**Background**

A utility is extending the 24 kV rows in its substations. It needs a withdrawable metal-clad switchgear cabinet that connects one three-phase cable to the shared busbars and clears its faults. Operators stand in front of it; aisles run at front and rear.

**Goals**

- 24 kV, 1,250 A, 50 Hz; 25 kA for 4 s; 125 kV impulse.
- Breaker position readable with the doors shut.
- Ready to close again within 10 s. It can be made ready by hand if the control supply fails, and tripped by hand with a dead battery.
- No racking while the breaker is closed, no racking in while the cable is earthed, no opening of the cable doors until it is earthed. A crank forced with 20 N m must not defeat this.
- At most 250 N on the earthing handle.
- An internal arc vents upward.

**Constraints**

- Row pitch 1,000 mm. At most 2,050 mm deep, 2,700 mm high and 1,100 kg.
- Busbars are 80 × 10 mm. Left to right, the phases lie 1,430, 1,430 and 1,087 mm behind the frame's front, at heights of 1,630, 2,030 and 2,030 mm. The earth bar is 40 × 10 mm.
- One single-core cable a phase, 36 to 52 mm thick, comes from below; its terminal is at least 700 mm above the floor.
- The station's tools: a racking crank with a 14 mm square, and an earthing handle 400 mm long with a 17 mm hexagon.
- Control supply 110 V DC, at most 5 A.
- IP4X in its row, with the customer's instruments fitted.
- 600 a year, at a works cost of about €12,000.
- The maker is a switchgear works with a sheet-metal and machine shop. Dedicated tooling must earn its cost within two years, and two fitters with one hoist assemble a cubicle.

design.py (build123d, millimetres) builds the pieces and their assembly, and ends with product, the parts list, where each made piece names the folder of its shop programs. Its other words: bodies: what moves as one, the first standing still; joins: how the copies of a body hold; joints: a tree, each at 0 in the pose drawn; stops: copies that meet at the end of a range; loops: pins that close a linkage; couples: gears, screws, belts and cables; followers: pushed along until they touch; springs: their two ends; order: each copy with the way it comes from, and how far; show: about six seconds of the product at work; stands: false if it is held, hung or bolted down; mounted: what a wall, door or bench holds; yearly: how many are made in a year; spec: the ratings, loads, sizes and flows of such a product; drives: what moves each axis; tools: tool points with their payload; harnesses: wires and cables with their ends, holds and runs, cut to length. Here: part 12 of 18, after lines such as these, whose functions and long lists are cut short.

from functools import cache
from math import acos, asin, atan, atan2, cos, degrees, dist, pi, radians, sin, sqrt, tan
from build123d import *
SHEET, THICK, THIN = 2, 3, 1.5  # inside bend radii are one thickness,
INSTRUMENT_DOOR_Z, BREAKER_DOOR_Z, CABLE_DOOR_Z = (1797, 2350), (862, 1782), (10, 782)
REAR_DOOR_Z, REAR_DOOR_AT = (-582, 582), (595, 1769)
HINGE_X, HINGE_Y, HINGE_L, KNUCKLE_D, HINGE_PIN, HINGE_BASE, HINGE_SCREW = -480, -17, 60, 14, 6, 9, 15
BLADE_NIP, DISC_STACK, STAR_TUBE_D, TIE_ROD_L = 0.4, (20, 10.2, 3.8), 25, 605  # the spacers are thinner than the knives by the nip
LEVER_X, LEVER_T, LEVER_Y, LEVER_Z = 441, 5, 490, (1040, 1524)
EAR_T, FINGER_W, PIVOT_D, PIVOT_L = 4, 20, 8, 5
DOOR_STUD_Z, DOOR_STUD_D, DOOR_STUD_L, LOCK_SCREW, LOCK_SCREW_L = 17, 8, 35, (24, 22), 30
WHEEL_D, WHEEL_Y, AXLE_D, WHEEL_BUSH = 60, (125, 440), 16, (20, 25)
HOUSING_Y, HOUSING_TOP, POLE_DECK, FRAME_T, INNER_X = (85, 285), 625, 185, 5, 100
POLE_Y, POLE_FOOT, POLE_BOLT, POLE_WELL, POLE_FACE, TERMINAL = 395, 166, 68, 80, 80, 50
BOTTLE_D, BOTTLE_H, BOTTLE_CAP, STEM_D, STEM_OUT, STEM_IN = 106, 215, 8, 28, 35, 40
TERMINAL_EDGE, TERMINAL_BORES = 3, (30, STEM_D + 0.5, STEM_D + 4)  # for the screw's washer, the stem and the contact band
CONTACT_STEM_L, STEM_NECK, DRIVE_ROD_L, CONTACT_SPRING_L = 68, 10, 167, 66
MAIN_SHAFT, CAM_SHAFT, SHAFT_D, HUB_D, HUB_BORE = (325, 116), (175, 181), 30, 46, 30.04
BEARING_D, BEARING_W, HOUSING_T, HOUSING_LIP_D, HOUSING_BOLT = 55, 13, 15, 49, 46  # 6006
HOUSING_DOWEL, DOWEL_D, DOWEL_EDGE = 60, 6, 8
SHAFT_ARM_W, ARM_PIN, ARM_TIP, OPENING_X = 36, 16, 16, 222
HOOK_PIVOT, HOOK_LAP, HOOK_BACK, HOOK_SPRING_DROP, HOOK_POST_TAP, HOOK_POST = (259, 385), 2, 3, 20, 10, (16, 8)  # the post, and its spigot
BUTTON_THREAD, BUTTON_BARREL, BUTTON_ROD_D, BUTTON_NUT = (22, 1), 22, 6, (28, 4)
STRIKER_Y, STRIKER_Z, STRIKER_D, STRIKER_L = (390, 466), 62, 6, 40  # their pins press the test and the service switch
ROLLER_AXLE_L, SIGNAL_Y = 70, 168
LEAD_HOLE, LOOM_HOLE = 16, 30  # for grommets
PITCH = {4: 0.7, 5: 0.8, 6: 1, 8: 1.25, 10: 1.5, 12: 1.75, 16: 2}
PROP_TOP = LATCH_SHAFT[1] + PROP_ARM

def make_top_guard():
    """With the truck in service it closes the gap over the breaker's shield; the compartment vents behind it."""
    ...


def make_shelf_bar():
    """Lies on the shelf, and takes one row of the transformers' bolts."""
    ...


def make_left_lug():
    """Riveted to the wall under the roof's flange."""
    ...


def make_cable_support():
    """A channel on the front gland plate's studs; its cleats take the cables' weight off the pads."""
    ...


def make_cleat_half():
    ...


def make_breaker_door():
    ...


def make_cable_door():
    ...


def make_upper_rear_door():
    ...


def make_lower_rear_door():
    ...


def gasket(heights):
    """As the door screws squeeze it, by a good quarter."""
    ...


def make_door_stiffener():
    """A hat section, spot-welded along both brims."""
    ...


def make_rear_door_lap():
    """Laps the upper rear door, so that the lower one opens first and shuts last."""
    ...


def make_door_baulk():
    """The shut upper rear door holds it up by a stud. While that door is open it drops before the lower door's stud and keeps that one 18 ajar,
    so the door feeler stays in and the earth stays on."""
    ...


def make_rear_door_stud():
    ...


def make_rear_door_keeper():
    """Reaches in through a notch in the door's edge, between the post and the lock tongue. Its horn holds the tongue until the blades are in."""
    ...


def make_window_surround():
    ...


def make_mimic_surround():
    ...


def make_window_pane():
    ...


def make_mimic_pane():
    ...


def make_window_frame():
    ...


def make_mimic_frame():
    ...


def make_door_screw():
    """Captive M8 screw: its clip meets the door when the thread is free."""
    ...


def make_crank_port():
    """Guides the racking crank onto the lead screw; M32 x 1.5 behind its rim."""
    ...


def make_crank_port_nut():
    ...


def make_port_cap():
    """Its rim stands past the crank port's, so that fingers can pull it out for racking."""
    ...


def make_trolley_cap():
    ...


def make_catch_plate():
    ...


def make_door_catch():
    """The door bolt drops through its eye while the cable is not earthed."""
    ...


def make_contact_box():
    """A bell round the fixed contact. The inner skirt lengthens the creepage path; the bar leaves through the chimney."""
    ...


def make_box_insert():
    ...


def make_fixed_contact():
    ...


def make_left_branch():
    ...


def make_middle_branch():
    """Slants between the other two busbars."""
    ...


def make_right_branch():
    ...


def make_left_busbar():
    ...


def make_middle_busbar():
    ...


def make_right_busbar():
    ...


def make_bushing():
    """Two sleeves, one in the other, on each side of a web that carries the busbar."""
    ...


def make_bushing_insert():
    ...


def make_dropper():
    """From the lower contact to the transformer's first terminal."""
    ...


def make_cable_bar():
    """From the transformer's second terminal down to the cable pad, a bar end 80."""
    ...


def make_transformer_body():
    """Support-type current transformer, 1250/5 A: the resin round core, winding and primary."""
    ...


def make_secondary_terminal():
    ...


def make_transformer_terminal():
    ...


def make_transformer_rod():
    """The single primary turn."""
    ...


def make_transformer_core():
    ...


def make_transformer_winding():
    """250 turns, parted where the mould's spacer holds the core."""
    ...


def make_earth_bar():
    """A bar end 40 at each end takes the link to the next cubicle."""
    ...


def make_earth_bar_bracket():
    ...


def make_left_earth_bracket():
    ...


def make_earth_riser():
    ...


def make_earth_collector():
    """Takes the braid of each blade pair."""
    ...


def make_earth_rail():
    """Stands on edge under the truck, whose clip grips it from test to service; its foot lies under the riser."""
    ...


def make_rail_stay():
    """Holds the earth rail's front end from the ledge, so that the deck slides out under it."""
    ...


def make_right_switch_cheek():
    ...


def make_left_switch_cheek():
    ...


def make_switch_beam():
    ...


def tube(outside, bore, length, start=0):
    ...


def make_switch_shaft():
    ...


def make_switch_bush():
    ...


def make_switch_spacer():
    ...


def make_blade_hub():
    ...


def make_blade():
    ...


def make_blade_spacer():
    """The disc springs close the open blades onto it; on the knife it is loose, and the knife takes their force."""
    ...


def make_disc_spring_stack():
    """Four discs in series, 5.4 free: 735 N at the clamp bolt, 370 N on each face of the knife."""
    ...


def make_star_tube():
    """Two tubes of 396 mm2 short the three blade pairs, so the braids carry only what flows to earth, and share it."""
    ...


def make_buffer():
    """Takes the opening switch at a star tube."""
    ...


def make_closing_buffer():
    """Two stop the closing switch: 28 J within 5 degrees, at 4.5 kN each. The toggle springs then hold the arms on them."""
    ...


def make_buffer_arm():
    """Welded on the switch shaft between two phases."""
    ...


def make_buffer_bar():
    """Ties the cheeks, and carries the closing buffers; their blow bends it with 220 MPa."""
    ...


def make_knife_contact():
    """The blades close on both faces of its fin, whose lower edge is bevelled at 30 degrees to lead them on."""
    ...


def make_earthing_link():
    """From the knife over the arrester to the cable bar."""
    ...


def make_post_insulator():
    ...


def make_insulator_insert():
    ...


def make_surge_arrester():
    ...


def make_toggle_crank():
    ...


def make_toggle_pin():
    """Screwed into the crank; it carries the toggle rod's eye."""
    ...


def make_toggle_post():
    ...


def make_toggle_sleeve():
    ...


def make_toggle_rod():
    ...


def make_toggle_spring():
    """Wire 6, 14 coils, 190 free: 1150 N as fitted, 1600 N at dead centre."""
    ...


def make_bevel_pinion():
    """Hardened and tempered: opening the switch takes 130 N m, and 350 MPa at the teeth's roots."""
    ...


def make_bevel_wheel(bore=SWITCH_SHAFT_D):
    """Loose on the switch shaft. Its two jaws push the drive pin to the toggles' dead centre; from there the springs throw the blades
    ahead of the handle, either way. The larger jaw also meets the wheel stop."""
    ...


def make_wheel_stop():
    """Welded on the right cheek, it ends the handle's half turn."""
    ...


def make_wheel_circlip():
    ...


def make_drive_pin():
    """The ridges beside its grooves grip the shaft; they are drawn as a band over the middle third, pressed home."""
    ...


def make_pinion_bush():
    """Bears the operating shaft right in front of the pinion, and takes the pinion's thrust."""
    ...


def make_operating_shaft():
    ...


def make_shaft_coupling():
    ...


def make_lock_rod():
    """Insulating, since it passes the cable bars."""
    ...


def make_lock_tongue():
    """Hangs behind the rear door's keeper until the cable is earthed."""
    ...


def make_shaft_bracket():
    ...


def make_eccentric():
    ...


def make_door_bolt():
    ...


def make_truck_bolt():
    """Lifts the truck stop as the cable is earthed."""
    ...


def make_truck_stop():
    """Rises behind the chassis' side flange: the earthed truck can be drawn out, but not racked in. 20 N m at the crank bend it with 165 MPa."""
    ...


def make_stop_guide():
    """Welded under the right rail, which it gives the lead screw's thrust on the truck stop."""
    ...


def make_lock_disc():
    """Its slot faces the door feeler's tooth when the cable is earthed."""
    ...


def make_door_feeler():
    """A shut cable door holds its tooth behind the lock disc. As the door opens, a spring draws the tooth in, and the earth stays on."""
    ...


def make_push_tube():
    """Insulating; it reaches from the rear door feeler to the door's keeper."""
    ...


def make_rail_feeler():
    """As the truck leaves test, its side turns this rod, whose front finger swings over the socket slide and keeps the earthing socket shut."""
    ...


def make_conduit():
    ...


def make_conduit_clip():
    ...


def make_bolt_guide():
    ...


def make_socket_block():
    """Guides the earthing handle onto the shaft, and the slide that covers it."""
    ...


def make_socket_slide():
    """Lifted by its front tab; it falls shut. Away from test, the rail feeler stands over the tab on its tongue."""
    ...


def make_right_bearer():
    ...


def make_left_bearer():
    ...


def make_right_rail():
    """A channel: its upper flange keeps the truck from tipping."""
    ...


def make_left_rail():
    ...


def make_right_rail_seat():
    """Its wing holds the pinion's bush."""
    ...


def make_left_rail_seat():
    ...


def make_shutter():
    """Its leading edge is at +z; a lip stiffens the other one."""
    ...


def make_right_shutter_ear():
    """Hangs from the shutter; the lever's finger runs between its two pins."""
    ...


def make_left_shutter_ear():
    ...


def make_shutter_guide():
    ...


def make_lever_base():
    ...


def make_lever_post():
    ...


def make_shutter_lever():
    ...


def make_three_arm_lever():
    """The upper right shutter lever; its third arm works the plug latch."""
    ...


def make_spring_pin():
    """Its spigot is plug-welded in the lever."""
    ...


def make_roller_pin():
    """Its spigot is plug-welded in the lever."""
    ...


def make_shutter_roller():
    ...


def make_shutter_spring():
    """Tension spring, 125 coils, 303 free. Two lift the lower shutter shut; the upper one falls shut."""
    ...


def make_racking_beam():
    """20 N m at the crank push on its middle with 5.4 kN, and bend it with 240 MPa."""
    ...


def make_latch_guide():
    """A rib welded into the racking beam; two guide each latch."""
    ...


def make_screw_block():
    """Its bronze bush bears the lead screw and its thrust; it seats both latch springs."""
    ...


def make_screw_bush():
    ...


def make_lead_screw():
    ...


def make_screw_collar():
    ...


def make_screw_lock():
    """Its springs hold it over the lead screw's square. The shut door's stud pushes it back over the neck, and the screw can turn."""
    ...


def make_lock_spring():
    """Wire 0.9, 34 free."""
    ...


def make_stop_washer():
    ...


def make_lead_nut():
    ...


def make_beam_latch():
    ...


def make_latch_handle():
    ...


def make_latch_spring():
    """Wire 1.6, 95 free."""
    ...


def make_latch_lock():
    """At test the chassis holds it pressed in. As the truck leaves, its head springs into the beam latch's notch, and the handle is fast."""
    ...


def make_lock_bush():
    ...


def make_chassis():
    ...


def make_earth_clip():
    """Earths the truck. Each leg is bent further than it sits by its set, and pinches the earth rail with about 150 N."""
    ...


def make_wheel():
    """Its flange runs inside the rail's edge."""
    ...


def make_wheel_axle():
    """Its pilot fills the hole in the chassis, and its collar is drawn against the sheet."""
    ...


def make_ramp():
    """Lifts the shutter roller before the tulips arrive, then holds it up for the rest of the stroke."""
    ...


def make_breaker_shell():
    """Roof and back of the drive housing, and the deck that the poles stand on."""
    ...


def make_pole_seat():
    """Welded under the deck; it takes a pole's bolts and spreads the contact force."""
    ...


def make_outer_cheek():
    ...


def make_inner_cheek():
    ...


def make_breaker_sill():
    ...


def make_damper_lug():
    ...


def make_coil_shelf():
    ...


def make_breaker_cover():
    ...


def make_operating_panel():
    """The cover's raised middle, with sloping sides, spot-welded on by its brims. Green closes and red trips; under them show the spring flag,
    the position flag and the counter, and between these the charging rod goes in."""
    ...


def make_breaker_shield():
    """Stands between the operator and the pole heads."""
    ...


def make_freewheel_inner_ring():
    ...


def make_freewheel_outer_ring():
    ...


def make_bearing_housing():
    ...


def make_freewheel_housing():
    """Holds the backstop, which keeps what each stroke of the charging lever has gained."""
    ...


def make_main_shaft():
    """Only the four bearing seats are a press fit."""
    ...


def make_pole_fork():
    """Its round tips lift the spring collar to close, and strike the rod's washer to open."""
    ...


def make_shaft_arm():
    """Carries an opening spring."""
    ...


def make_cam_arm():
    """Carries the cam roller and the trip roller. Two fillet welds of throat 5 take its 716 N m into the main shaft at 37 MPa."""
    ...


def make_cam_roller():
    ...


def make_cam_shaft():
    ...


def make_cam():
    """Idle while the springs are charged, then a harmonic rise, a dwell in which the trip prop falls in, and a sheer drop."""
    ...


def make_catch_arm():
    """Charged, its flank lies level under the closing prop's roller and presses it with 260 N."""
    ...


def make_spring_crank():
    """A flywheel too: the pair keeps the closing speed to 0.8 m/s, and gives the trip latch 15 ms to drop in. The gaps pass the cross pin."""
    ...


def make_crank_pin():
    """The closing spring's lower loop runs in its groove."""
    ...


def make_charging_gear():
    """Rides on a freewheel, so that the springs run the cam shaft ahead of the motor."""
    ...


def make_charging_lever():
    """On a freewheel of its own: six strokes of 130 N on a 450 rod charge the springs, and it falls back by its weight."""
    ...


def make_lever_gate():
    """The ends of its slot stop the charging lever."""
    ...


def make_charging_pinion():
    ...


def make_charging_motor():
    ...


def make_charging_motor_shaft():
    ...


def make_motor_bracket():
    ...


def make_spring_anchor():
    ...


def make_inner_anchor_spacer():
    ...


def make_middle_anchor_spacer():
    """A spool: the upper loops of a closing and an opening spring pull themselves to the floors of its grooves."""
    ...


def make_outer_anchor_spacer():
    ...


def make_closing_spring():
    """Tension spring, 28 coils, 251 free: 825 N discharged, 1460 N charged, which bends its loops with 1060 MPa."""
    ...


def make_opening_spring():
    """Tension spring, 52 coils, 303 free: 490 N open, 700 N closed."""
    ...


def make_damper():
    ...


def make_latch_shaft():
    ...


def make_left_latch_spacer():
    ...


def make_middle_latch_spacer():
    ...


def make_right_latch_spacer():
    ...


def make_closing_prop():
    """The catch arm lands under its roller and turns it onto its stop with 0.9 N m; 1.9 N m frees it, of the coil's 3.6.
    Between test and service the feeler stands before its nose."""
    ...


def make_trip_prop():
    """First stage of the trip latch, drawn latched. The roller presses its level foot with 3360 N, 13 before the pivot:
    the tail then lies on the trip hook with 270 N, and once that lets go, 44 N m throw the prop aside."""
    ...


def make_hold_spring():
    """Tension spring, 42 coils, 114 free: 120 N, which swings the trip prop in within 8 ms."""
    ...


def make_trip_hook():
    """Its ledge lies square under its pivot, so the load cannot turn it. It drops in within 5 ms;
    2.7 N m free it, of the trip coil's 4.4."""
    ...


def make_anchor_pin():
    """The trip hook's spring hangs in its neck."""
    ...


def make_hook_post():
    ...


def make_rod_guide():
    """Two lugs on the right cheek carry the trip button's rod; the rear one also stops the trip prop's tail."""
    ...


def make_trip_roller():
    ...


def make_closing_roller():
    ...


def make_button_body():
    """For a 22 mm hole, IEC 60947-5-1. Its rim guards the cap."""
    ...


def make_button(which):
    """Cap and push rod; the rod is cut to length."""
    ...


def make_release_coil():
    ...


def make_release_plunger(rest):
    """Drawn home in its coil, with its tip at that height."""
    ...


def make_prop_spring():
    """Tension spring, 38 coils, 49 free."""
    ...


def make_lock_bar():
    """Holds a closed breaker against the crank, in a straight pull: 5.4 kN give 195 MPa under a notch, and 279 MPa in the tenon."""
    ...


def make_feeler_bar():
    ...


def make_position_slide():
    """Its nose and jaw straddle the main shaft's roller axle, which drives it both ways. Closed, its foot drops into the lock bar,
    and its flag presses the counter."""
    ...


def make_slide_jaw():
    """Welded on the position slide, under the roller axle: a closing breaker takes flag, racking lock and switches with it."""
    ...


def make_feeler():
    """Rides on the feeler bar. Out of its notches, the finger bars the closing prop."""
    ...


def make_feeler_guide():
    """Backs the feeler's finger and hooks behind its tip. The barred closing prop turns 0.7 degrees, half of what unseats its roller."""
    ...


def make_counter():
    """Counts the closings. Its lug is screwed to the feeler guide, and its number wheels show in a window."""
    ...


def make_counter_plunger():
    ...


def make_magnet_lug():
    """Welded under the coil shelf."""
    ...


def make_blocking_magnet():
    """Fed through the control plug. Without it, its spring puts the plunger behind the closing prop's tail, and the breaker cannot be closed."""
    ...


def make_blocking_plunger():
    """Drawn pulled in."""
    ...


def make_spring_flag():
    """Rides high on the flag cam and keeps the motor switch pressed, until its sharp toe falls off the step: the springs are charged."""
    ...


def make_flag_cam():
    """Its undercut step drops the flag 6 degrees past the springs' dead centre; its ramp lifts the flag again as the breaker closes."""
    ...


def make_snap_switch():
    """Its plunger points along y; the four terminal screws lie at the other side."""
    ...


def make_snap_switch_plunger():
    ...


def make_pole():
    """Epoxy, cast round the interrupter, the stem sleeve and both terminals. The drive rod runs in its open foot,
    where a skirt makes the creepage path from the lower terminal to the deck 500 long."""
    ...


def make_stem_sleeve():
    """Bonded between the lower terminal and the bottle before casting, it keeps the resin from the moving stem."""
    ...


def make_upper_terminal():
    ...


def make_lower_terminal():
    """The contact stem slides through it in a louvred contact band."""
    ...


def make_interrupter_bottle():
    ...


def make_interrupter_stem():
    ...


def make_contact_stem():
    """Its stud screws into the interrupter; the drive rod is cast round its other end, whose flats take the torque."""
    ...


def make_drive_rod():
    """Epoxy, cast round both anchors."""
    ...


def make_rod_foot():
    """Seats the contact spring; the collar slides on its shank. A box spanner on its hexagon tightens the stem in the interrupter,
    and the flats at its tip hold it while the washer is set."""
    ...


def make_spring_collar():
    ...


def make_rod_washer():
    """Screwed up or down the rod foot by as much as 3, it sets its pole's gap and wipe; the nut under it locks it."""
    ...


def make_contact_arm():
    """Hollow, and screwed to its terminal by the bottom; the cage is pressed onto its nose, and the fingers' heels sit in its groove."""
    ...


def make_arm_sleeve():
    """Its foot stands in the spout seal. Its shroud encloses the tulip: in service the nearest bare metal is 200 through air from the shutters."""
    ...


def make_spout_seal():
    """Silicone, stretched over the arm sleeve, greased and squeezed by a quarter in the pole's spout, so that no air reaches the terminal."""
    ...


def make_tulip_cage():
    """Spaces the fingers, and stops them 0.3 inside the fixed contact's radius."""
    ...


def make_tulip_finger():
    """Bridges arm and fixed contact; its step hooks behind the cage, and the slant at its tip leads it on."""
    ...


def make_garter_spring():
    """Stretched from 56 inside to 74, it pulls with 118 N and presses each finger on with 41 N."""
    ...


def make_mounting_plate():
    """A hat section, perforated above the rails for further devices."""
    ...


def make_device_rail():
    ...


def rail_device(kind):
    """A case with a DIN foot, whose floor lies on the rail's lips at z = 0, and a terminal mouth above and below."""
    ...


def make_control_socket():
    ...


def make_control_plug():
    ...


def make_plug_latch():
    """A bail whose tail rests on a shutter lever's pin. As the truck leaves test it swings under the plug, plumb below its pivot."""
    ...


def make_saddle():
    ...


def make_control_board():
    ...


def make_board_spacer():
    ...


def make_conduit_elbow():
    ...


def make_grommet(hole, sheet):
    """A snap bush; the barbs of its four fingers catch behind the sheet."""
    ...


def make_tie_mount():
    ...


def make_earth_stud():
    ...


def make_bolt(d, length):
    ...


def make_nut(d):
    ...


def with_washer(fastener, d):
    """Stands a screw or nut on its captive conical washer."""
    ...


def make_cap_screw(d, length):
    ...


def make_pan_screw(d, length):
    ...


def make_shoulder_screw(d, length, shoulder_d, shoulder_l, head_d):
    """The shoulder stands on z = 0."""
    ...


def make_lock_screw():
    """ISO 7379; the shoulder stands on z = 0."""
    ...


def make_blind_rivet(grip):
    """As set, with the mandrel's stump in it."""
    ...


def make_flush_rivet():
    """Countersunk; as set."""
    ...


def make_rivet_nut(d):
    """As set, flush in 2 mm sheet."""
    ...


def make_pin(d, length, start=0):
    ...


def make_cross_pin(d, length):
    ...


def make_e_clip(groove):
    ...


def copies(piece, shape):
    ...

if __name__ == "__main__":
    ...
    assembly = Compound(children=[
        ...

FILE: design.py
        *copies("Hinge pin", make_pin(HINGE_PIN, HINGE_L)),  # Hinge pin
        *copies("Bolt M6x10", make_bolt(6, 10)),  # Bolt M6x10
        *copies("Pan screw M5x6", make_pan_screw(5, 6)),  # Pan screw M5x6
        *copies("Door screw", make_door_screw()),  # Door screw
        *copies("E-clip 7", make_e_clip(7)),  # E-clip 7
        *copies("Rivet nut M8", make_rivet_nut(8)),  # Rivet nut M8
        *copies("Breaker door", make_breaker_door()),  # Breaker door
        *copies("Breaker door gasket", gasket(BREAKER_DOOR_Z)),  # Breaker door gasket
        *copies("Door stiffener", make_door_stiffener()),  # Door stiffener
        *copies("Window pane", make_window_pane()),  # Window pane
        *copies("Window frame", make_window_frame()),  # Window frame
        *copies("Window surround", make_window_surround()),  # Window surround
        *copies("Mimic pane", make_mimic_pane()),  # Mimic pane
        *copies("Mimic frame", make_mimic_frame()),  # Mimic frame
        *copies("Mimic surround", make_mimic_surround()),  # Mimic surround
        *copies("Cable door", make_cable_door()),  # Cable door
        *copies("Cable door gasket", gasket(CABLE_DOOR_Z)),  # Cable door gasket
        *copies("Lower rear door", make_lower_rear_door()),  # Lower rear door
        *copies("Lower rear door gasket", gasket(REAR_DOOR_Z)),  # Lower rear door gasket
        *copies("Upper rear door", make_upper_rear_door()),  # Upper rear door
        *copies("Upper rear door gasket", gasket(REAR_DOOR_Z)),  # Upper rear door gasket
        *copies("Rear door lap", make_rear_door_lap()),  # Rear door lap
        *copies("Rear door keeper", make_rear_door_keeper()),  # Rear door keeper
        *copies("Crank port", make_crank_port()),  # Crank port
        *copies("Crank port nut", make_crank_port_nut()),  # Crank port nut
        *copies("Catch plate", make_catch_plate()),  # Catch plate
        *copies("Door catch", make_door_catch()),  # Door catch
        *copies("Contact box", make_contact_box()),  # Contact box
        *copies("Box insert", make_box_insert()),  # Box insert
        *copies("Fixed contact", make_fixed_contact()),  # Fixed contact
        *copies("Bolt M10x35", make_bolt(10, 35)),  # Bolt M10x35
        *copies("Left branch", make_left_branch()),  # Left branch
        *copies("Middle branch", make_middle_branch()),  # Middle branch
        *copies("Right branch", make_right_branch()),  # Right branch
        *copies("Left busbar", make_left_busbar()),  # Left busbar
        *copies("Middle busbar", make_middle_busbar()),  # Middle busbar
        *copies("Right busbar", make_right_busbar()),  # Right busbar
        *copies("Nut M12", make_nut(12)),  # Nut M12
        *copies("Bushing", make_bushing()),  # Bushing
        *copies("Transformer body", make_transformer_body()),  # Transformer body
        *copies("Transformer rod", make_transformer_rod()),  # Transformer rod
        *copies("Transformer core", make_transformer_core()),  # Transformer core
        *copies("Transformer winding", make_transformer_winding()),  # Transformer winding
        *copies("Transformer terminal", make_transformer_terminal()),  # Transformer terminal
        *copies("Secondary terminal", make_secondary_terminal()),  # Secondary terminal
        *copies("Dropper", make_dropper()),  # Dropper
        *copies("Cable bar", make_cable_bar()),  # Cable bar
        *copies("Earth bar", make_earth_bar()),  # Earth bar
        *copies("Earth bar bracket", make_earth_bar_bracket()),  # Earth bar bracket
        *copies("Earth riser", make_earth_riser()),  # Earth riser
        *copies("Earth collector", make_earth_collector()),  # Earth collector
        *copies("Right switch cheek", make_right_switch_cheek()),  # Right switch cheek
        *copies("Left switch cheek", make_left_switch_cheek()),  # Left switch cheek
        *copies("Switch beam", make_switch_beam()),  # Switch beam
        *copies("Switch shaft", make_switch_shaft()),  # Switch shaft
        *copies("Switch bush", make_switch_bush()),  # Switch bush
        *copies("Blade hub", make_blade_hub()),  # Blade hub
        *copies("Blade", make_blade()),  # Blade
        *copies("Blade spacer", make_blade_spacer()),  # Blade spacer
        *copies("Toggle crank", make_toggle_crank()),  # Toggle crank
        *copies("Switch spacer", make_switch_spacer()),  # Switch spacer
        *copies("Toggle pin", make_toggle_pin()),  # Toggle pin
        *copies("Toggle post", make_toggle_post()),  # Toggle post
        *copies("E-clip 12", make_e_clip(12)),  # E-clip 12
        *copies("Toggle sleeve", make_toggle_sleeve()),  # Toggle sleeve
        *copies("Toggle spring", make_toggle_spring()),  # Toggle spring
        *copies("Toggle rod", make_toggle_rod()),  # Toggle rod
        *copies("Post insulator", make_post_insulator()),  # Post insulator
        *copies("Insulator insert", make_insulator_insert()),  # Insulator insert
        *copies("Earthing link", make_earthing_link()),  # Earthing link
        *copies("Knife contact", make_knife_contact()),  # Knife contact
        *copies("Surge arrester", make_surge_arrester()),  # Surge arrester
        *copies("Bolt M10x40", make_bolt(10, 40)),  # Bolt M10x40
        *copies("Operating shaft", make_operating_shaft()),  # Operating shaft
        *copies("Bevel pinion", make_bevel_pinion()),  # Bevel pinion
        *copies("Bevel wheel", make_bevel_wheel()),  # Bevel wheel
        *copies("Shaft coupling", make_shaft_coupling()),  # Shaft coupling
        *copies("Lock rod", make_lock_rod()),  # Lock rod
        *copies("Lock tongue", make_lock_tongue()),  # Lock tongue
        *copies("Shaft bracket", make_shaft_bracket()),  # Shaft bracket
        *copies("Door bolt", make_door_bolt()),  # Door bolt
        *copies("Truck bolt", make_truck_bolt()),  # Truck bolt
        *copies("Eccentric", make_eccentric()),  # Eccentric
        *copies("Bolt guide", make_bolt_guide()),  # Bolt guide
        *copies("Socket block", make_socket_block()),  # Socket block
        *copies("Socket slide", make_socket_slide()),  # Socket slide
        *copies("Cross pin 8x30", make_cross_pin(8, 30)),  # Cross pin 8x30
        *copies("Cross pin 4x28", make_cross_pin(4, 28)),  # Cross pin 4x28
        *copies("Cross pin 10x45", make_cross_pin(10, 45)),  # Cross pin 10x45
        *copies("Blind rivet grip 6", make_blind_rivet(6)),  # Blind rivet grip 6
        *copies("Pivot screw", make_shoulder_screw(6, 4, PIVOT_D, PIVOT_L, 13)),  # Pivot screw
        *copies("Pan screw M5x12", make_pan_screw(5, 12)),  # Pan screw M5x12
        *copies("Right bearer", make_right_bearer()),  # Right bearer
        *copies("Left bearer", make_left_bearer()),  # Left bearer
        *copies("Right rail", make_right_rail()),  # Right rail
        *copies("Left rail", make_left_rail()),  # Left rail
        *copies("Shutter guide", make_shutter_guide()),  # Shutter guide
        *copies("Blind rivet grip 9", make_blind_rivet(9)),  # Blind rivet grip 9
        *copies("Stop pin", make_pin(6, 16)),  # Stop pin
        *copies("Shutter", make_shutter()),  # Shutter
        *copies("Left shutter ear", make_left_shutter_ear()),  # Left shutter ear
        *copies("Ear pin", make_pin(PIVOT_D, 12)),  # Ear pin
        *copies("Right shutter ear", make_right_shutter_ear()),  # Right shutter ear
        *copies("Lever base", make_lever_base()),  # Lever base
        *copies("Lever post", make_lever_post()),  # Lever post
        *copies("Lever screw", make_shoulder_screw(10, 12, 13, LEVER_T + 1, 20)),  # Lever screw
        *copies("Shutter lever", make_shutter_lever()),  # Shutter lever
        *copies("Roller pin", make_roller_pin()),  # Roller pin
        *copies("Shutter roller", make_shutter_roller()),  # Shutter roller
        *copies("E-clip 9", make_e_clip(9)),  # E-clip 9
        *copies("Spring pin", make_spring_pin()),  # Spring pin
        *copies("Shutter spring", make_shutter_spring()),  # Shutter spring
        *copies("Racking beam", make_racking_beam()),  # Racking beam
        *copies("Screw block", make_screw_block()),  # Screw block
        *copies("Chassis", make_chassis()),  # Chassis
        *copies("Breaker shell", make_breaker_shell()),  # Breaker shell
        *copies("Breaker cover", make_breaker_cover()),  # Breaker cover
        *copies("Breaker shield", make_breaker_shield()),  # Breaker shield
        *copies("Motor bracket", make_motor_bracket()),  # Motor bracket
        *copies("Coil shelf", make_coil_shelf()),  # Coil shelf
        *copies("Lead screw", make_lead_screw()),  # Lead screw
        *copies("Screw collar", make_screw_collar()),  # Screw collar
        *copies("Stop washer", make_stop_washer()),  # Stop washer
        *copies("Lead nut", make_lead_nut()),  # Lead nut
        *copies("Bolt M8x20", make_bolt(8, 20)),  # Bolt M8x20
        *copies("Beam latch", make_beam_latch()),  # Beam latch
        *copies("Latch handle", make_latch_handle()),  # Latch handle
        *copies("Pan screw M5x20", make_pan_screw(5, 20)),  # Pan screw M5x20
        *copies("Latch spring", make_latch_spring()),  # Latch spring
        *copies("Wheel axle", make_wheel_axle()),  # Wheel axle
        *copies("Wheel", make_wheel()),  # Wheel
        *copies("Wheel bush", tube(WHEEL_BUSH[0], AXLE_D, WHEEL_BUSH[1])),  # Wheel bush
        *copies("Outer cheek", make_outer_cheek()),  # Outer cheek
        *copies("Inner cheek", make_inner_cheek()),  # Inner cheek
        *copies("Breaker sill", make_breaker_sill()),  # Breaker sill
        *copies("Bolt M8x12", make_bolt(8, 12)),  # Bolt M8x12
        *copies("Ramp", make_ramp()),  # Ramp
        *copies("Bearing housing", make_bearing_housing()),  # Bearing housing
        *copies("Bearing outer ring", tube(BEARING_D, 38.2, BEARING_W)),  # Bearing outer ring
        *copies("Bearing inner ring", tube(38, SHAFT_D, BEARING_W)),  # Bearing inner ring
        *copies("Main shaft", make_main_shaft()),  # Main shaft
        *copies("Pole fork", make_pole_fork()),  # Pole fork
        *copies("Shaft arm", make_shaft_arm()),  # Shaft arm
        *copies("Arm pin", make_pin(ARM_PIN, SHAFT_ARM_W)),  # Arm pin
        *copies("Roller axle", make_pin(ARM_PIN, ROLLER_AXLE_L)),  # Roller axle
        *copies("Cam roller", make_cam_roller()),  # Cam roller
        *copies("Cam shaft", make_cam_shaft()),  # Cam shaft
        *copies("Cam", make_cam()),  # Cam
        *copies("Catch arm", make_catch_arm()),  # Catch arm
        *copies("Spring crank", make_spring_crank()),  # Spring crank
        *copies("Crank pin", make_crank_pin()),  # Crank pin
        *copies("Cross pin 8x45", make_cross_pin(8, 45)),  # Cross pin 8x45
        *copies("Charging gear", make_charging_gear()),  # Charging gear
        *copies("Charging pinion", make_charging_pinion()),  # Charging pinion
        *copies("Charging motor", make_charging_motor()),  # Charging motor
        *copies("Charging motor shaft", make_charging_motor_shaft()),  # Charging motor shaft
        *copies("Spring anchor", make_spring_anchor()),  # Spring anchor
        *copies("Closing spring", make_closing_spring()),  # Closing spring
        *copies("Opening spring", make_opening_spring()),  # Opening spring
        *copies("Damper lug", make_damper_lug()),  # Damper lug
        *copies("Damper", make_damper()),  # Damper
        *copies("Latch shaft", make_latch_shaft()),  # Latch shaft
        *copies("Closing prop", make_closing_prop()),  # Closing prop
        *copies("Trip prop", make_trip_prop()),  # Trip prop
        *copies("Trip roller", make_trip_roller()),  # Trip roller
        *copies("Operating panel", make_operating_panel()),  # Operating panel
        *copies("Close button", make_button("Close button")),  # Close button
        *copies("Trip button", make_button("Trip button")),  # Trip button
        *copies("Button body", make_button_body()),  # Button body
        *copies("Button nut", tube(BUTTON_NUT[0], BUTTON_THREAD[0], BUTTON_NUT[1])),  # Button nut
        *copies("Counter", make_counter()),  # Counter
        *copies("Counter plunger", make_counter_plunger()),  # Counter plunger
        *copies("Release coil", make_release_coil()),  # Release coil
        *copies("Release plunger", make_release_plunger(PROP_TOP)),  # Release plunger
        *copies("Prop spring", make_prop_spring()),  # Prop spring
        *copies("Feeler bar", make_feeler_bar()),  # Feeler bar
        *copies("Lock bar", make_lock_bar()),  # Lock bar
        *copies("Position slide", make_position_slide()),  # Position slide
        *copies("Slide jaw", make_slide_jaw()),  # Slide jaw
        *copies("Feeler", make_feeler()),  # Feeler
        *copies("Spring flag", make_spring_flag()),  # Spring flag
        *copies("Flag cam", make_flag_cam()),  # Flag cam
        *copies("Blind rivet grip 8", make_blind_rivet(8)),  # Blind rivet grip 8
        *copies("Striker pin", make_pin(STRIKER_D, STRIKER_L)),  # Striker pin
        *copies("Snap switch", make_snap_switch()),  # Snap switch
        *copies("Snap switch plunger", make_snap_switch_plunger()),  # Snap switch plunger
        *copies("Pan screw M4x20", make_pan_screw(4, 20)),  # Pan screw M4x20
        *copies("Pole", make_pole()),  # Pole
        *copies("Upper terminal", make_upper_terminal()),  # Upper terminal
        *copies("Lower terminal", make_lower_terminal()),  # Lower terminal
        *copies("Contact band", tube(TERMINAL_BORES[2], STEM_D, TERMINAL / 2)),  # Contact band
        *copies("Interrupter bottle", make_interrupter_bottle()),  # Interrupter bottle
        *copies("Interrupter stem", make_interrupter_stem()),  # Interrupter stem
        *copies("Contact stem", make_contact_stem()),  # Contact stem
        *copies("Drive rod", make_drive_rod()),  # Drive rod
        *copies("Rod foot", make_rod_foot()),  # Rod foot
        *copies("Contact spring", tube(30.7, 16.8, CONTACT_SPRING_L)),  # Contact spring
        *copies("Spring collar", make_spring_collar()),  # Spring collar
        *copies("Rod washer", make_rod_washer()),  # Rod washer
        *copies("Joint screw M12x55", with_washer(make_cap_screw(12, 55), 12)),  # Joint screw M12x55
        *copies("Contact arm", make_contact_arm()),  # Contact arm
        *copies("Arm sleeve", make_arm_sleeve()),  # Arm sleeve
        *copies("Tulip cage", make_tulip_cage()),  # Tulip cage
        *copies("Tulip finger", make_tulip_finger()),  # Tulip finger
        *copies("Garter spring", make_garter_spring()),  # Garter spring
        *copies("Joint screw M12x40", with_washer(make_cap_screw(12, 40), 12)),  # Joint screw M12x40
        *copies("Mounting plate", make_mounting_plate()),  # Mounting plate
        *copies("Device rail", make_device_rail()),  # Device rail
        *copies("Miniature breaker", rail_device("Miniature breaker")),  # Miniature breaker
        *copies("Protection relay", rail_device("Protection relay")),  # Protection relay
        *copies("Rail terminal", rail_device("Rail terminal")),  # Rail terminal
        *copies("Control socket", make_control_socket()),  # Control socket
        *copies("Control plug", make_control_plug()),  # Control plug
        *copies("Control board", make_control_board()),  # Control board
        *copies("Board spacer", make_board_spacer()),  # Board spacer
        *copies("Pan screw M4x6", make_pan_screw(4, 6)),  # Pan screw M4x6
        *copies("Conduit elbow", make_conduit_elbow()),  # Conduit elbow
        *copies("Grommet 16x2", make_grommet(LEAD_HOLE, SHEET)),  # Grommet 16x2
        *copies("Grommet 16x3", make_grommet(LEAD_HOLE, THICK)),  # Grommet 16x3
        *copies("Grommet 16x5", make_grommet(LEAD_HOLE, FRAME_T)),  # Grommet 16x5
        *copies("Grommet 30x2", make_grommet(LOOM_HOLE, SHEET)),  # Grommet 30x2
        *copies("Grommet 30x3", make_grommet(LOOM_HOLE, THICK)),  # Grommet 30x3
        *copies("Tie mount", make_tie_mount()),  # Tie mount
        *copies("Earth stud", make_earth_stud()),  # Earth stud
        *copies("Shelf bar", make_shelf_bar()),  # Shelf bar
        *copies("Pole seat", make_pole_seat()),  # Pole seat
        *copies("Cable support", make_cable_support()),  # Cable support
        *copies("Cleat half", make_cleat_half()),  # Cleat half
        *copies("Bolt M10x120", make_bolt(10, 120)),  # Bolt M10x120
        *copies("Earth rail", make_earth_rail()),  # Earth rail
        *copies("Rail stay", make_rail_stay()),  # Rail stay
        *copies("Earth clip", make_earth_clip()),  # Earth clip
        *copies("Screw lock", make_screw_lock()),  # Screw lock
        *copies("Lock screw", make_lock_screw()),  # Lock screw
        *copies("Lock spring", make_lock_spring()),  # Lock spring
        *copies("Door stud", make_pin(DOOR_STUD_D, DOOR_STUD_L)),  # Door stud
        *copies("Charging lever", make_charging_lever()),  # Charging lever
        *copies("Lever gate", make_lever_gate()),  # Lever gate
        *copies("Freewheel housing", make_freewheel_housing()),  # Freewheel housing
        *copies("Freewheel outer ring", make_freewheel_outer_ring()),  # Freewheel outer ring
        *copies("Freewheel inner ring", make_freewheel_inner_ring()),  # Freewheel inner ring
        *copies("Three-arm lever", make_three_arm_lever()),  # Three-arm lever
        *copies("Plug latch", make_plug_latch()),  # Plug latch
        *copies("Saddle", make_saddle()),  # Saddle
        *copies("Latch lock", make_latch_lock()),  # Latch lock
        *copies("Lock bush", make_lock_bush()),  # Lock bush
        *copies("Cam arm", make_cam_arm()),  # Cam arm
        *copies("Closing roller", make_closing_roller()),  # Closing roller
        *copies("Hold spring", make_hold_spring()),  # Hold spring
        *copies("Trip hook", make_trip_hook()),  # Trip hook
        *copies("Hook post", make_hook_post()),  # Hook post
        *copies("Rod guide", make_rod_guide()),  # Rod guide
        *copies("Left latch spacer", make_left_latch_spacer()),  # Left latch spacer
        *copies("Middle latch spacer", make_middle_latch_spacer()),  # Middle latch spacer
        *copies("Right latch spacer", make_right_latch_spacer()),  # Right latch spacer
        *copies("Trip plunger", make_release_plunger(HOOK_PIVOT[1] + HOOK_BACK)),  # Trip plunger
        *copies("Anchor pin", make_anchor_pin()),  # Anchor pin
        *copies("Bushing insert", make_bushing_insert()),  # Bushing insert
        *copies("Star tube", make_star_tube()),  # Star tube
        *copies("Disc spring stack", make_disc_spring_stack()),  # Disc spring stack
        *copies("Buffer", make_buffer()),  # Buffer

        *copies("Truck stop", make_truck_stop()),  # Truck stop
        *copies("Stop guide", make_stop_guide()),  # Stop guide
        *copies("Lock disc", make_lock_disc()),  # Lock disc
        *copies("Door feeler", make_door_feeler()),  # Door feeler
        *copies("Push tube", make_push_tube()),  # Push tube
        *copies("Rail feeler", make_rail_feeler()),  # Rail feeler
        *copies("Conduit", make_conduit()),  # Conduit
        *copies("Conduit clip", make_conduit_clip()),  # Conduit clip
        *copies("Joint screw M16x70", with_washer(make_cap_screw(16, 70), 16)),  # Joint screw M16x70
        *copies("Joint bolt M12x45", with_washer(make_bolt(12, 45), 12)),  # Joint bolt M12x45
        *copies("Joint bolt M12x35", with_washer(make_bolt(12, 35), 12)),  # Joint bolt M12x35
        *copies("Joint nut M12", with_washer(make_nut(12), 12)),  # Joint nut M12
        *copies("Lock nut M10", make_nut(10)),  # Lock nut M10
        *copies("Bolt M10x16", make_bolt(10, 16)),  # Bolt M10x16
        *copies("Tie rod", make_pin(10, TIE_ROD_L)),  # Tie rod
        *copies("Test terminal", rail_device("Rail terminal")),  # Test terminal
        *copies("Left lug", make_left_lug()),  # Left lug
        *copies("Left earth bracket", make_left_earth_bracket()),  # Left earth bracket
        *copies("Flush rivet", make_flush_rivet()),  # Flush rivet
        *copies("Joint bolt M12x55", with_washer(make_bolt(12, 55), 12)),  # Joint bolt M12x55
        *copies("Top guard", make_top_guard()),  # Top guard
        *copies("Door baulk", make_door_baulk()),  # Door baulk
        *copies("Rear door stud", make_rear_door_stud()),  # Rear door stud
        *copies("Buffer arm", make_buffer_arm()),  # Buffer arm
        *copies("Buffer bar", make_buffer_bar()),  # Buffer bar
        *copies("Closing buffer", make_closing_buffer()),  # Closing buffer
        *copies("Wheel stop", make_wheel_stop()),  # Wheel stop
        *copies("Wheel circlip", make_wheel_circlip()),  # Wheel circlip
        *copies("Pinion bush", make_pinion_bush()),  # Pinion bush
        *copies("Screw bush", make_screw_bush()),  # Screw bush
        *copies("Right rail seat", make_right_rail_seat()),  # Right rail seat
        *copies("Left rail seat", make_left_rail_seat()),  # Left rail seat
        *copies("Drive pin", make_drive_pin()),  # Drive pin
        *copies("Latch guide", make_latch_guide()),  # Latch guide
        *copies("Feeler guide", make_feeler_guide()),  # Feeler guide
        *copies("Magnet lug", make_magnet_lug()),  # Magnet lug
        *copies("Blocking magnet", make_blocking_magnet()),  # Blocking magnet
        *copies("Blocking plunger", make_blocking_plunger()),  # Blocking plunger
        *copies("Housing dowel", make_pin(DOWEL_D, FRAME_T + HOUSING_T)),  # Housing dowel
        *copies("Inner anchor spacer", make_inner_anchor_spacer()),  # Inner anchor spacer
        *copies("Middle anchor spacer", make_middle_anchor_spacer()),  # Middle anchor spacer
        *copies("Outer anchor spacer", make_outer_anchor_spacer()),  # Outer anchor spacer
        *copies("Stem sleeve", make_stem_sleeve()),  # Stem sleeve
        *copies("Spout seal", make_spout_seal()),  # Spout seal
        *copies("Port cap", make_port_cap()),  # Port cap
        *copies("Trolley cap", make_trolley_cap()),  # Trolley cap
    ])


# ================================================================ pieces
PIECES = {}


def made(material, finish, *names):
    PIECES.update({name: {"folder": name.lower().replace(" ", "_").replace("-", "_"), "material": material, "finish": finish} for name in names})


def bought(name, article, material, finish, grams, *threads, **more):
    PIECES[name] = {"bought": article, "material": material, "finish": finish, "grams": grams, "threads": list(threads), **more}


def thread(male, d, start, end, pitch=None):
    """Between two points, or two heights on the piece's axis."""
    ends = [list(p) if isinstance(p, tuple) else [0, 0, p] for p in (start, end)]
    return {"male": male, "d": d, "pitch": pitch or PITCH[d], "from": ends[0], "to": ends[1]}
